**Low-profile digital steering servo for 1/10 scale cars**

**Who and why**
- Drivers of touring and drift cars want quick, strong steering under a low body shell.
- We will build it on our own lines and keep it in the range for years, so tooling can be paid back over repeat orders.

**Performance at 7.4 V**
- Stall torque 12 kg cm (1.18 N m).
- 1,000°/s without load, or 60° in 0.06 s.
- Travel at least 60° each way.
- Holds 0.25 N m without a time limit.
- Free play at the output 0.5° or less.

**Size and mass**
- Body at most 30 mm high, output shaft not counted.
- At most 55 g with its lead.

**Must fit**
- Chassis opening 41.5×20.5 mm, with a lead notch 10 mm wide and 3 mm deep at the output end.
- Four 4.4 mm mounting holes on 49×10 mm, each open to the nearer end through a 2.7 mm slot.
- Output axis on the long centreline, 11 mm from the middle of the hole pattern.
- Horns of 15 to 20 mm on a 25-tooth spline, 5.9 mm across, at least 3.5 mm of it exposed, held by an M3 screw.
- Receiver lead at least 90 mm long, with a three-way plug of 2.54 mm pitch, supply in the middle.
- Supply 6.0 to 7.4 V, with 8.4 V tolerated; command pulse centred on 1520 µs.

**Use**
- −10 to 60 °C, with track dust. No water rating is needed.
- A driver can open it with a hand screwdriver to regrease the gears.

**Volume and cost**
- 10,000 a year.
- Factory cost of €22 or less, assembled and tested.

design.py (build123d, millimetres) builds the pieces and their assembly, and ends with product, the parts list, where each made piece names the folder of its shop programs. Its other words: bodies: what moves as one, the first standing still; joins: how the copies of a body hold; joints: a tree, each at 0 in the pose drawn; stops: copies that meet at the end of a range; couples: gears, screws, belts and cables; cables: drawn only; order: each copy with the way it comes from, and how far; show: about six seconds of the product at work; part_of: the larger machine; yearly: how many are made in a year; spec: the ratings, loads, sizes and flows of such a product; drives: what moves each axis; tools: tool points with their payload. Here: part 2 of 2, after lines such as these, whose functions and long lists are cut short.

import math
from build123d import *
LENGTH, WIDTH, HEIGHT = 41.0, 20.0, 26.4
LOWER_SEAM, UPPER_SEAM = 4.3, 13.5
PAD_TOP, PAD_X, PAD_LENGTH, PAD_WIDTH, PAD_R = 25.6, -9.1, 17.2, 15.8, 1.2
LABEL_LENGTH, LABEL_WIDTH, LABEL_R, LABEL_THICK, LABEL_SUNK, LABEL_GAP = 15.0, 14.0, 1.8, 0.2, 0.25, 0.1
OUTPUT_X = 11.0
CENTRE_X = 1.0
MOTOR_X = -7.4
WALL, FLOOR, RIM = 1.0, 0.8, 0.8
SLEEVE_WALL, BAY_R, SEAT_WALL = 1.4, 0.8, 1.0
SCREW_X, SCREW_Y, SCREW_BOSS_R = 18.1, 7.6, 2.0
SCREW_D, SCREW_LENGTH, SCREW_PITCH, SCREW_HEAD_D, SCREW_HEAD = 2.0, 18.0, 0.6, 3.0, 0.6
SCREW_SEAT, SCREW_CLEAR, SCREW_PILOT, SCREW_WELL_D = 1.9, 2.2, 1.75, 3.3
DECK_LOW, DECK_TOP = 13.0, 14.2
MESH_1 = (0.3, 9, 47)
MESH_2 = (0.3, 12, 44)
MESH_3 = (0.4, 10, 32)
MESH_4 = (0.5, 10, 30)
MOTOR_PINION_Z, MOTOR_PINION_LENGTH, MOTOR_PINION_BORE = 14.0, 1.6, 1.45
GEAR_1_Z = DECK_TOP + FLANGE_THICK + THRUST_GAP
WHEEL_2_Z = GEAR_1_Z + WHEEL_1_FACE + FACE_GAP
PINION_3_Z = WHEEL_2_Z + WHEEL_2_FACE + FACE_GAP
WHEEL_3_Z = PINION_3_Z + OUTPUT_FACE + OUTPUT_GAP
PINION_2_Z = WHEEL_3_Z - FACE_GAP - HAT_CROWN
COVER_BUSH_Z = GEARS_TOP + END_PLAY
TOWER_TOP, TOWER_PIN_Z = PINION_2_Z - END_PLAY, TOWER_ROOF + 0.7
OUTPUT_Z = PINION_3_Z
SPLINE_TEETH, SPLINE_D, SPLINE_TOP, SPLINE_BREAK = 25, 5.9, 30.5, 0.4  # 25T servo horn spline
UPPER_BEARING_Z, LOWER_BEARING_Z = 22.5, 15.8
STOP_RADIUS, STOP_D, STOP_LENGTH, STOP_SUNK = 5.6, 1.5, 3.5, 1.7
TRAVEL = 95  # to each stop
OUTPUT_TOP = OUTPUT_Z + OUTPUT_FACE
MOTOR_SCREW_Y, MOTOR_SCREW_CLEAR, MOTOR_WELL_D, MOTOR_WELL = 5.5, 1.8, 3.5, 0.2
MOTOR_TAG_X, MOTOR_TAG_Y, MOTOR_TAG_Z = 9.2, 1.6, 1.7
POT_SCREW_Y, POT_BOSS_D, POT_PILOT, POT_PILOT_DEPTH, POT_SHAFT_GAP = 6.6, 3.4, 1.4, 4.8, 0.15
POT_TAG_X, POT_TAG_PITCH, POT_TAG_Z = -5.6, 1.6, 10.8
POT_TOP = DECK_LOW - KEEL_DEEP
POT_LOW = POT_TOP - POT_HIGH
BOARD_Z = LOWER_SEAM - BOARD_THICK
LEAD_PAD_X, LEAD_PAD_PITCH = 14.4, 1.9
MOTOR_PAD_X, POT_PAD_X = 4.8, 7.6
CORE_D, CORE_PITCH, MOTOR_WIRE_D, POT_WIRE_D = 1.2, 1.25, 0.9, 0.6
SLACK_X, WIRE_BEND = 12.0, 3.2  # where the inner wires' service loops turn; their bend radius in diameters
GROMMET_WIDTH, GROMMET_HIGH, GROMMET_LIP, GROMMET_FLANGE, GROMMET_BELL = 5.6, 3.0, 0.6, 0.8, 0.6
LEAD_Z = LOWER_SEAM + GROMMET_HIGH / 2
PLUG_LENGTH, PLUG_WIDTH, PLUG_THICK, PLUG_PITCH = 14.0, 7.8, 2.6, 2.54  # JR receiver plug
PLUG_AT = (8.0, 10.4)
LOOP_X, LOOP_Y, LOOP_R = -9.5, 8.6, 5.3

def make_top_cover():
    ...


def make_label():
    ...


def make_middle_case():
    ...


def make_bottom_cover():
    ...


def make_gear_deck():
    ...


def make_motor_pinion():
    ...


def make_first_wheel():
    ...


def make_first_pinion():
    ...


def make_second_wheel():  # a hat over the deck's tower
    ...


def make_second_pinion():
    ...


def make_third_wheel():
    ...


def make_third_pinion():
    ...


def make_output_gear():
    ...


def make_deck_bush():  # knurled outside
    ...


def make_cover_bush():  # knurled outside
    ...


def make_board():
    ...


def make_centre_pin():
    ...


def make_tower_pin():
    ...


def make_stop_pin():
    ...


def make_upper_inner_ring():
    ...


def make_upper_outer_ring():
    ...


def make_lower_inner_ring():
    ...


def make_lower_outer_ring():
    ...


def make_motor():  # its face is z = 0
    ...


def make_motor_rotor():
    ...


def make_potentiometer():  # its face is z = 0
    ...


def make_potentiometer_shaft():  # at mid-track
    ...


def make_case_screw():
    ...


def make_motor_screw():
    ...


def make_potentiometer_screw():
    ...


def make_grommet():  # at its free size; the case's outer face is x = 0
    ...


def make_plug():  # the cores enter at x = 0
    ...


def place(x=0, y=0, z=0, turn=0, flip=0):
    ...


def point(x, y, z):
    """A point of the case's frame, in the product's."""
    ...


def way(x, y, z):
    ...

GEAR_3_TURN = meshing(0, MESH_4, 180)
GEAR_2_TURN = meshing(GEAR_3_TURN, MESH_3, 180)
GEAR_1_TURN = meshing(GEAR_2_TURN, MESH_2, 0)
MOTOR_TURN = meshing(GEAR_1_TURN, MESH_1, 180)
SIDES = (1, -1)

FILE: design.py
if __name__ == "__main__":
    cover_bush, case_screw = make_cover_bush(), make_case_screw()
    motor_screw, potentiometer_screw = make_motor_screw(), make_potentiometer_screw()
    assembly = Compound(children=[
        place() * make_middle_case(),  # Middle case-1
        place() * make_top_cover(),  # Top cover-1
        place() * make_bottom_cover(),  # Bottom cover-1
        place() * make_gear_deck(),  # Gear deck-1
        place(PAD_X, 0, PAD_TOP - LABEL_SUNK) * make_label(),  # Label-1
        place(CENTRE_X, 0, DECK_LOW) * make_deck_bush(),  # Deck bush-1
        *[place(x, 0, COVER_BUSH_Z) * cover_bush for x in (CENTRE_X, MOTOR_X)],  # Cover bush
        place(CENTRE_X, 0, DECK_LOW) * make_centre_pin(),  # Centre pin-1
        place(MOTOR_X, 0, TOWER_PIN_Z) * make_tower_pin(),  # Tower pin-1
        place(MOTOR_X, 0, DECK_LOW) * make_motor(),  # Motor-1
        place(MOTOR_X, 0, DECK_LOW, MOTOR_TURN) * make_motor_rotor(),  # Motor rotor-1
        place(MOTOR_X, 0, MOTOR_PINION_Z, MOTOR_TURN) * make_motor_pinion(),  # Motor pinion-1
        *[place(MOTOR_X, s * MOTOR_SCREW_Y, DECK_TOP - MOTOR_WELL) * motor_screw for s in SIDES],  # Motor screw
        place(CENTRE_X, 0, GEAR_1_Z, GEAR_1_TURN) * make_first_wheel(),  # First wheel-1
        place(CENTRE_X, 0, GEAR_1_Z, GEAR_1_TURN) * make_first_pinion(),  # First pinion-1
        place(MOTOR_X, 0, WHEEL_2_Z, GEAR_2_TURN) * make_second_wheel(),  # Second wheel-1
        place(MOTOR_X, 0, PINION_2_Z, GEAR_2_TURN) * make_second_pinion(),  # Second pinion-1
        place(CENTRE_X, 0, WHEEL_3_Z, GEAR_3_TURN) * make_third_wheel(),  # Third wheel-1
        place(CENTRE_X, 0, PINION_3_Z, GEAR_3_TURN) * make_third_pinion(),  # Third pinion-1
        place(OUTPUT_X, 0, LOWER_BEARING_Z) * make_output_gear(),  # Output gear-1
        place(OUTPUT_X + STOP_RADIUS, 0, OUTPUT_TOP - STOP_SUNK) * make_stop_pin(),  # Stop pin-1
        place(OUTPUT_X, 0, UPPER_BEARING_Z) * make_upper_inner_ring(),  # Upper inner ring-1
        place(OUTPUT_X, 0, UPPER_BEARING_Z) * make_upper_outer_ring(),  # Upper outer ring-1
        place(OUTPUT_X, 0, LOWER_BEARING_Z) * make_lower_inner_ring(),  # Lower inner ring-1
        place(OUTPUT_X, 0, LOWER_BEARING_Z) * make_lower_outer_ring(),  # Lower outer ring-1
        place(OUTPUT_X, 0, POT_TOP) * make_potentiometer(),  # Potentiometer-1
        place(OUTPUT_X, 0, POT_TOP) * make_potentiometer_shaft(),  # Potentiometer shaft-1
        *[place(OUTPUT_X, s * POT_SCREW_Y, POT_LOW, flip=180) * potentiometer_screw for s in SIDES],  # Potentiometer screw
        place(0, 0, BOARD_Z) * make_board(),  # Board-1
        place(LENGTH / 2, 0, LEAD_Z) * make_grommet(),  # Grommet-1
        *[place(s * SCREW_X, t * SCREW_Y, SCREW_SEAT, flip=180) * case_screw for s in SIDES for t in SIDES],  # Case screw
        Location((*PLUG_AT, 0)) * make_plug(),  # Plug-1
    ])

UP, DOWN = way(0, 0, 1), way(0, 0, -1)
MOTOR = "coreless motor 17 x 12, knurled shaft 1.5, 7.4 V, 35300 rpm, winding 1.4 ohm, 9.2 mN m at 4.6 A"
POTENTIOMETER = "servo potentiometer 5k linear, 220 deg, shaft 3 with a split blade"
UPPER = "ball bearing MR106-2RS 6 x 10 x 3, sealed"
LOWER = "ball bearing MR106 6 x 10 x 2.5"
NYLON = "PA6-GF30"
GEAR_STEEL = "case-hardening steel 16MnCr5"
BLACK = "#242424 plastic"


def hinge(name, x, **more):
    return {"name": name, "type": "hinge", "on": "case", "moves": name, "at": point(x, 0, OUTPUT_Z), "axis": UP, **more}


def couple(follows, drive, mesh, pinion, wheel):
    return {"follows": follows, "drive": drive, "ratio": -mesh[2] / mesh[1], "between": [pinion, wheel]}


def put(*copies, source=UP, travel=20):
    return {"put": list(copies), "from": source, "travel": travel}


def first(copy):
    return {"put": [copy]}


def wire(d, colour, *through):
    return {"d": d, "finish": f"{colour} plastic", "through": [["case", at, heading] for at, heading in through]}


def lead_core(k):
    """Core k (-1 ground, 0 supply, 1 signal): from its pad, through the grommet, down and round behind the case to the plug."""
    s, floor, (plug_x, plug_y) = k * CORE_PITCH, CORE_D / 2, PLUG_AT
    near, far = LOOP_Y - LOOP_R - s, LOOP_Y + LOOP_R + s
    return wire(CORE_D, "black",
                (point(LEAD_PAD_X, k * LEAD_PAD_PITCH, LOWER_SEAM), way(1, 0, 1)),
                (point(LENGTH / 2 - SLEEVE_WALL - GROMMET_FLANGE, s, LEAD_Z), way(1, 0, 0)),
                (point(LENGTH / 2 - GROMMET_BELL, s, LEAD_Z), way(1, 0, 0)),
                ([24.3 + 0.6 * k, -6.3 - 2.1 * k, 3.9 - 0.9 * k], [-0.2 - 0.1 * k, 0.4 + 0.1 * k, -1]),
                ([22.7 - 0.8 * k, 0.8 - 2.2 * k, 0.8], [-1, 2.7 + 1.2 * k, 0.4 + 0.3 * k]),
                ([9, near, floor], [-1, 0, 0]),
                ([LOOP_X, near, floor], [-1, 0, 0]),
                ([LOOP_X - LOOP_R - s, LOOP_Y, floor], [0, 1, 0]),
                ([LOOP_X, far, floor], [1, 0, 0]),
                ([plug_x, plug_y + k * PLUG_PITCH, PLUG_THICK / 2], [1, 0, 0]))


def motor_wire(side, colour):
    """From its brush tag, in a service loop under the board, to its pad."""
    bend, z = WIRE_BEND * MOTOR_WIRE_D, FLOOR + MOTOR_WIRE_D / 2
    inner, outer = side * MOTOR_WIRE_D * 0.7, side * (MOTOR_WIRE_D * 0.7 + 2 * bend)
    return wire(MOTOR_WIRE_D, colour,
                (point(MOTOR_X + MOTOR_TAG_X, side * MOTOR_TAG_Y, MOTOR_TAG_Z), way(1, 0, 0)),
                (point(POT_PAD_X, inner, z), way(1, 0, 0)),
                (point(SLACK_X, inner, z), way(1, 0, 0)),
                (point(SLACK_X + bend, (inner + outer) / 2, z), way(0, side, 0)),
                (point(SLACK_X, outer, z), way(-1, 0, 0)),
                (point(SLACK_X - 0.9 * bend, outer - side * bend / 2, z), way(-1, -side * 1.5, 0)),
                (point(MOTOR_PAD_X, side * MOTOR_TAG_Y, BOARD_Z), way(-1, -side * 0.3, 1)))


def sensor_wire(k, colour):
    """From its tag down, and in a service loop under the potentiometer, to its pad."""
    x, y, bend = OUTPUT_X + POT_TAG_X, k * POT_TAG_PITCH, WIRE_BEND * POT_WIRE_D
    z, loop = POT_TAG_Z - 2 * bend, bend + (k + 1) * POT_WIRE_D
    return wire(POT_WIRE_D, colour,
                (point(x, -y, POT_TAG_Z), way(-1, 0, 0)),
                (point(x - bend, -y, POT_TAG_Z - bend), DOWN),
                (point(x, -y, z), way(1, 0, 0)),
                (point(SLACK_X, -loop, z), way(1, 0, 0)),
                (point(SLACK_X + loop, 0, z), way(0, 1, 0)),
                (point(SLACK_X, loop, z), way(-1, 0, 0)),
                (point(POT_PAD_X, y, LOWER_SEAM), way(-1, 0.3 * k - 0.6, -1.4)))


product = {
    "name": "Low-profile coreless digital servo, 12 kg cm",
    "yearly": 10000,
    "part_of": "radio-controlled model",
    "pieces": {
        "Top cover": {"folder": "top_cover", "material": NYLON, "finish": BLACK},
        "Middle case": {"folder": "middle_case", "material": "aluminium 6063-T6", "finish": "#202022 anodised aluminium"},
        "Bottom cover": {"folder": "bottom_cover", "material": NYLON, "finish": BLACK},
        "Gear deck": {"folder": "gear_deck", "material": NYLON, "finish": BLACK},
        "Label": {"folder": "label", "material": "PET", "finish": "#2a2a2a plastic"},
        "Motor pinion": {"folder": "motor_pinion", "material": "brass C360", "finish": "brass"},
        "First wheel": {"folder": "first_wheel", "material": "aluminium 7075-T6", "finish": "grey anodised aluminium"},
        "First pinion": {"folder": "first_pinion", "material": GEAR_STEEL, "finish": "steel"},
        "Second wheel": {"folder": "second_wheel", "material": "aluminium 7075-T6", "finish": "grey anodised aluminium"},
        "Second pinion": {"folder": "second_pinion", "material": GEAR_STEEL, "finish": "steel"},
        "Third wheel": {"folder": "third_wheel", "material": GEAR_STEEL, "finish": "steel"},
        "Third pinion": {"folder": "third_pinion", "material": GEAR_STEEL, "finish": "steel"},
        "Output gear": {"folder": "output_gear", "material": GEAR_STEEL, "finish": "nickel"},
        "Deck bush": {"folder": "deck_bush", "material": "brass C360", "finish": "brass"},
        "Cover bush": {"folder": "cover_bush", "material": "brass C360", "finish": "brass"},
        "Board": {"folder": "board", "material": "FR4", "finish": "green plastic"},
        # The two gear pins slip into their seats, are shut in at both ends, and are carried at the top by the cover bushes
        "Centre pin": {"bought": "needle roller 2 x 11.8, DIN 5402, gauge -8 to -10 um, hardened and ground", "material": "bearing steel 100Cr6", "finish": "steel"},
        "Tower pin": {"bought": "needle roller 2 x 7.8, DIN 5402, gauge -8 to -10 um, hardened and ground", "material": "bearing steel 100Cr6", "finish": "steel"},
        "Stop pin": {"bought": "grooved pin 1.5 x 3.5, hardened alloy steel", "material": "alloy steel 42CrMo4", "finish": "steel"},
        "Upper inner ring": {"bought": UPPER, "material": "bearing steel 100Cr6", "finish": "steel", "grams": 0.25},
        "Upper outer ring": {"bought": UPPER, "material": "bearing steel 100Cr6", "finish": "steel", "grams": 0.45},
        "Lower inner ring": {"bought": LOWER, "material": "bearing steel 100Cr6", "finish": "steel", "grams": 0.2},
        "Lower outer ring": {"bought": LOWER, "material": "bearing steel 100Cr6", "finish": "steel", "grams": 0.35},
        "Motor": {"bought": MOTOR, "material": "steel, nickel plated", "finish": "nickel", "grams": 15.8,
                  "threads": [{"male": False, "d": 1.6, "pitch": 0.35, "from": [0, s * MOTOR_SCREW_Y, 0], "to": [0, s * MOTOR_SCREW_Y, -2.6]} for s in SIDES]},
        "Motor rotor": {"bought": MOTOR, "material": "stainless steel", "finish": "steel", "grams": 0.2},
        "Potentiometer": {"bought": POTENTIOMETER, "material": "PBT", "finish": "black plastic", "grams": 1.2},
        "Potentiometer shaft": {"bought": POTENTIOMETER, "material": "acetal (POM)", "finish": "black plastic", "grams": 0.2},
        "Motor screw": {"bought": "ISO7045 M1.6x3"},  # set with thread locker
        "Potentiometer screw": {"bought": "TAPPING 1.7x5"},
        "Case screw": {"bought": "thread-forming screw for plastics 2 x 18, JCIS 10-70 pan head 3.0 x 0.6, cross recess 0", "material": "steel", "finish": "blackened steel",
                       "threads": [{"male": True, "d": SCREW_D, "pitch": -SCREW_PITCH, "from": [0, 0, 0], "to": [0, 0, -SCREW_LENGTH]}]},
        "Grommet": {"bought": "grommet for a flat three-core servo lead", "material": "rubber NBR", "finish": "black rubber", "grams": 0.1},  # bonded to the lead, so that its flange takes a pull
        "Plug": {"bought": "JR servo plug, 3 sockets at 2.54, 3 A steady and 5 A peak, on a supply and signal lead 3 x 0.33 mm2, 110 long", "material": "PBT", "finish": "black plastic", "grams": 2.0},
    },
    "bodies": {
        "case": ["Middle case-1"],
        "output": ["Output gear-1", "Stop pin-1", "Upper inner ring-1", "Lower outer ring-1", "Potentiometer shaft-1"],
        "gear 3": ["Third wheel-1", "Third pinion-1"],
        "gear 2": ["Second wheel-1", "Second pinion-1"],
        "gear 1": ["First wheel-1", "First pinion-1"],
        "rotor": ["Motor rotor-1", "Motor pinion-1"],
    },
    "joins": [
        ["Label-1", "Top cover-1", "glue"],
        ["Cover bush-1", "Top cover-1", "press"],
        ["Cover bush-2", "Top cover-1", "press"],
        ["Upper outer ring-1", "Top cover-1", "press"],
        ["Deck bush-1", "Gear deck-1", "press"],
        ["Motor pinion-1", "Motor rotor-1", "press"],
        ["First wheel-1", "First pinion-1", "press"],
        ["Second wheel-1", "Second pinion-1", "press"],
        ["Third wheel-1", "Third pinion-1", "press"],
        ["Stop pin-1", "Output gear-1", "press"],
        ["Lower outer ring-1", "Output gear-1", "press"],
        ["Potentiometer shaft-1", "Output gear-1", "press"],
    ],
    "joints": [
        hinge("output", OUTPUT_X, range=[-TRAVEL, TRAVEL]),
        hinge("gear 3", CENTRE_X),
        hinge("gear 2", MOTOR_X),
        hinge("gear 1", CENTRE_X),
        hinge("rotor", MOTOR_X),
    ],
    # The controller uses 60 deg each way; the stops lie beyond that, and within the potentiometer's 110
    "stops": [{"joint": "output", "at": s * TRAVEL, "between": ["Stop pin-1", "Top cover-1"]} for s in SIDES],
    # Teeth and pins run in grease
    "couples": [
        couple("gear 3", "output", MESH_4, "Third pinion-1", "Output gear-1"),
        couple("gear 2", "gear 3", MESH_3, "Second pinion-1", "Third wheel-1"),
        couple("gear 1", "gear 2", MESH_2, "First pinion-1", "Second wheel-1"),
        couple("rotor", "gear 1", MESH_1, "Motor pinion-1", "First wheel-1"),
    ],
    # 9.2 mN m x 184 x 0.7 = 1.18 N m at stall; 35300 rpm / 184 = 1150 deg/s without drag, for the 1000 needed; a quarter of stall (1.15 A, 2 W) can be held for good
    "drives": [{"joint": "output", "by": ["Motor-1", "Motor rotor-1"], "rated": 0.29, "peak": 1.18, "speed": 1000, "brake": False}],
    "tools": [{"on": "Output gear-1", "at": point(OUTPUT_X + 10, 0, SPLINE_TOP), "payload_kg": 12}],  # the rating is at stall: 12 kg on a horn of 1 cm, which is not drawn
    # Rails: VBAT, 6.0 to 8.4 V and 4.6 A at stall, from the receiver by the lead's middle core to J1; +3V3, 10 mA, from regulator U2.
    # Motor: MOSFET bridge Q1 to Q4, each gate from its own pin of U1, by two 0.25 mm2 wires from the pads M1.
    # Overload: U1 reads shunt R9, holds the current to 4.6 A, and after 1 s of stall to 1.15 A.
    # Potentiometer: between +3V3 and ground, its wiper to the converter of controller U1, by three wires from the pads RV1.
    # Command: a pulse of 1520 +- 600 us on the lead's third core, to U1. There is no brake, fan or stop button.
    "cables": [
        *[lead_core(k) for k in (-1, 0, 1)],
        motor_wire(1, "red"), motor_wire(-1, "black"),
        sensor_wire(-1, "red"), sensor_wire(0, "white"), sensor_wire(1, "black"),
    ],
    "order": [
        first("Middle case-1"),
        {"group": "deck", "steps": [
            first("Gear deck-1"),
            put("Deck bush-1", "Tower pin-1"),
            put("Potentiometer-1", "Potentiometer shaft-1", source=DOWN),
            put("Potentiometer screw-1", "Potentiometer screw-2", source=DOWN),
            {"group": "gear 1", "steps": [first("First pinion-1"), put("First wheel-1", source=DOWN)]},
            put("@gear 1", source=way(0, 1, 0)),
            put("Centre pin-1"),
        ]},
        put("@deck"),
        {"group": "motor", "steps": [{"put": ["Motor-1", "Motor rotor-1"]}, put("Motor pinion-1")]},
        put("@motor", source=DOWN),
        put("Motor screw-1", "Motor screw-2"),
        put("Grommet-1", "Board-1", source=DOWN),  # the grommet is on the lead; all eight wires are soldered first, with the board clear of the case
        put("Bottom cover-1", source=DOWN),
        {"group": "gear 2", "steps": [first("Second pinion-1"), put("Second wheel-1", source=DOWN)]},
        put("@gear 2"),
        {"group": "output", "steps": [first("Output gear-1"), put("Stop pin-1"), put("Lower outer ring-1", "Lower inner ring-1", source=DOWN)]},
        put("@output"),
        {"group": "gear 3", "steps": [first("Third pinion-1"), put("Third wheel-1")]},
        put("@gear 3"),
        {"group": "top", "steps": [first("Top cover-1"), put("Cover bush-1", "Cover bush-2", source=DOWN), put("Upper outer ring-1", "Upper inner ring-1", source=DOWN)]},
        put("@top"),
        put(*[f"Case screw-{n}" for n in (1, 2, 3, 4)], source=DOWN, travel=25),
        put("Label-1"),
        put("Plug-1", source=[0, 0, 1], travel=25),
    ],
    "show": [
        {"move": {"output": 60}, "seconds": 1},
        {"move": {"output": -60}, "seconds": 1.5},
        {"move": {"output": 20}, "seconds": 0.8},
        {"move": {"output": -20}, "seconds": 0.5},
        {"move": {"output": 60}, "seconds": 1.2},
        {"move": {"output": 0}, "seconds": 1},
    ],
    "spec": {
        "grams": 48,
        "volts": 7.4,
        "loads": [{"joint": "output", "newton_metres": 1.18}],
    },
}
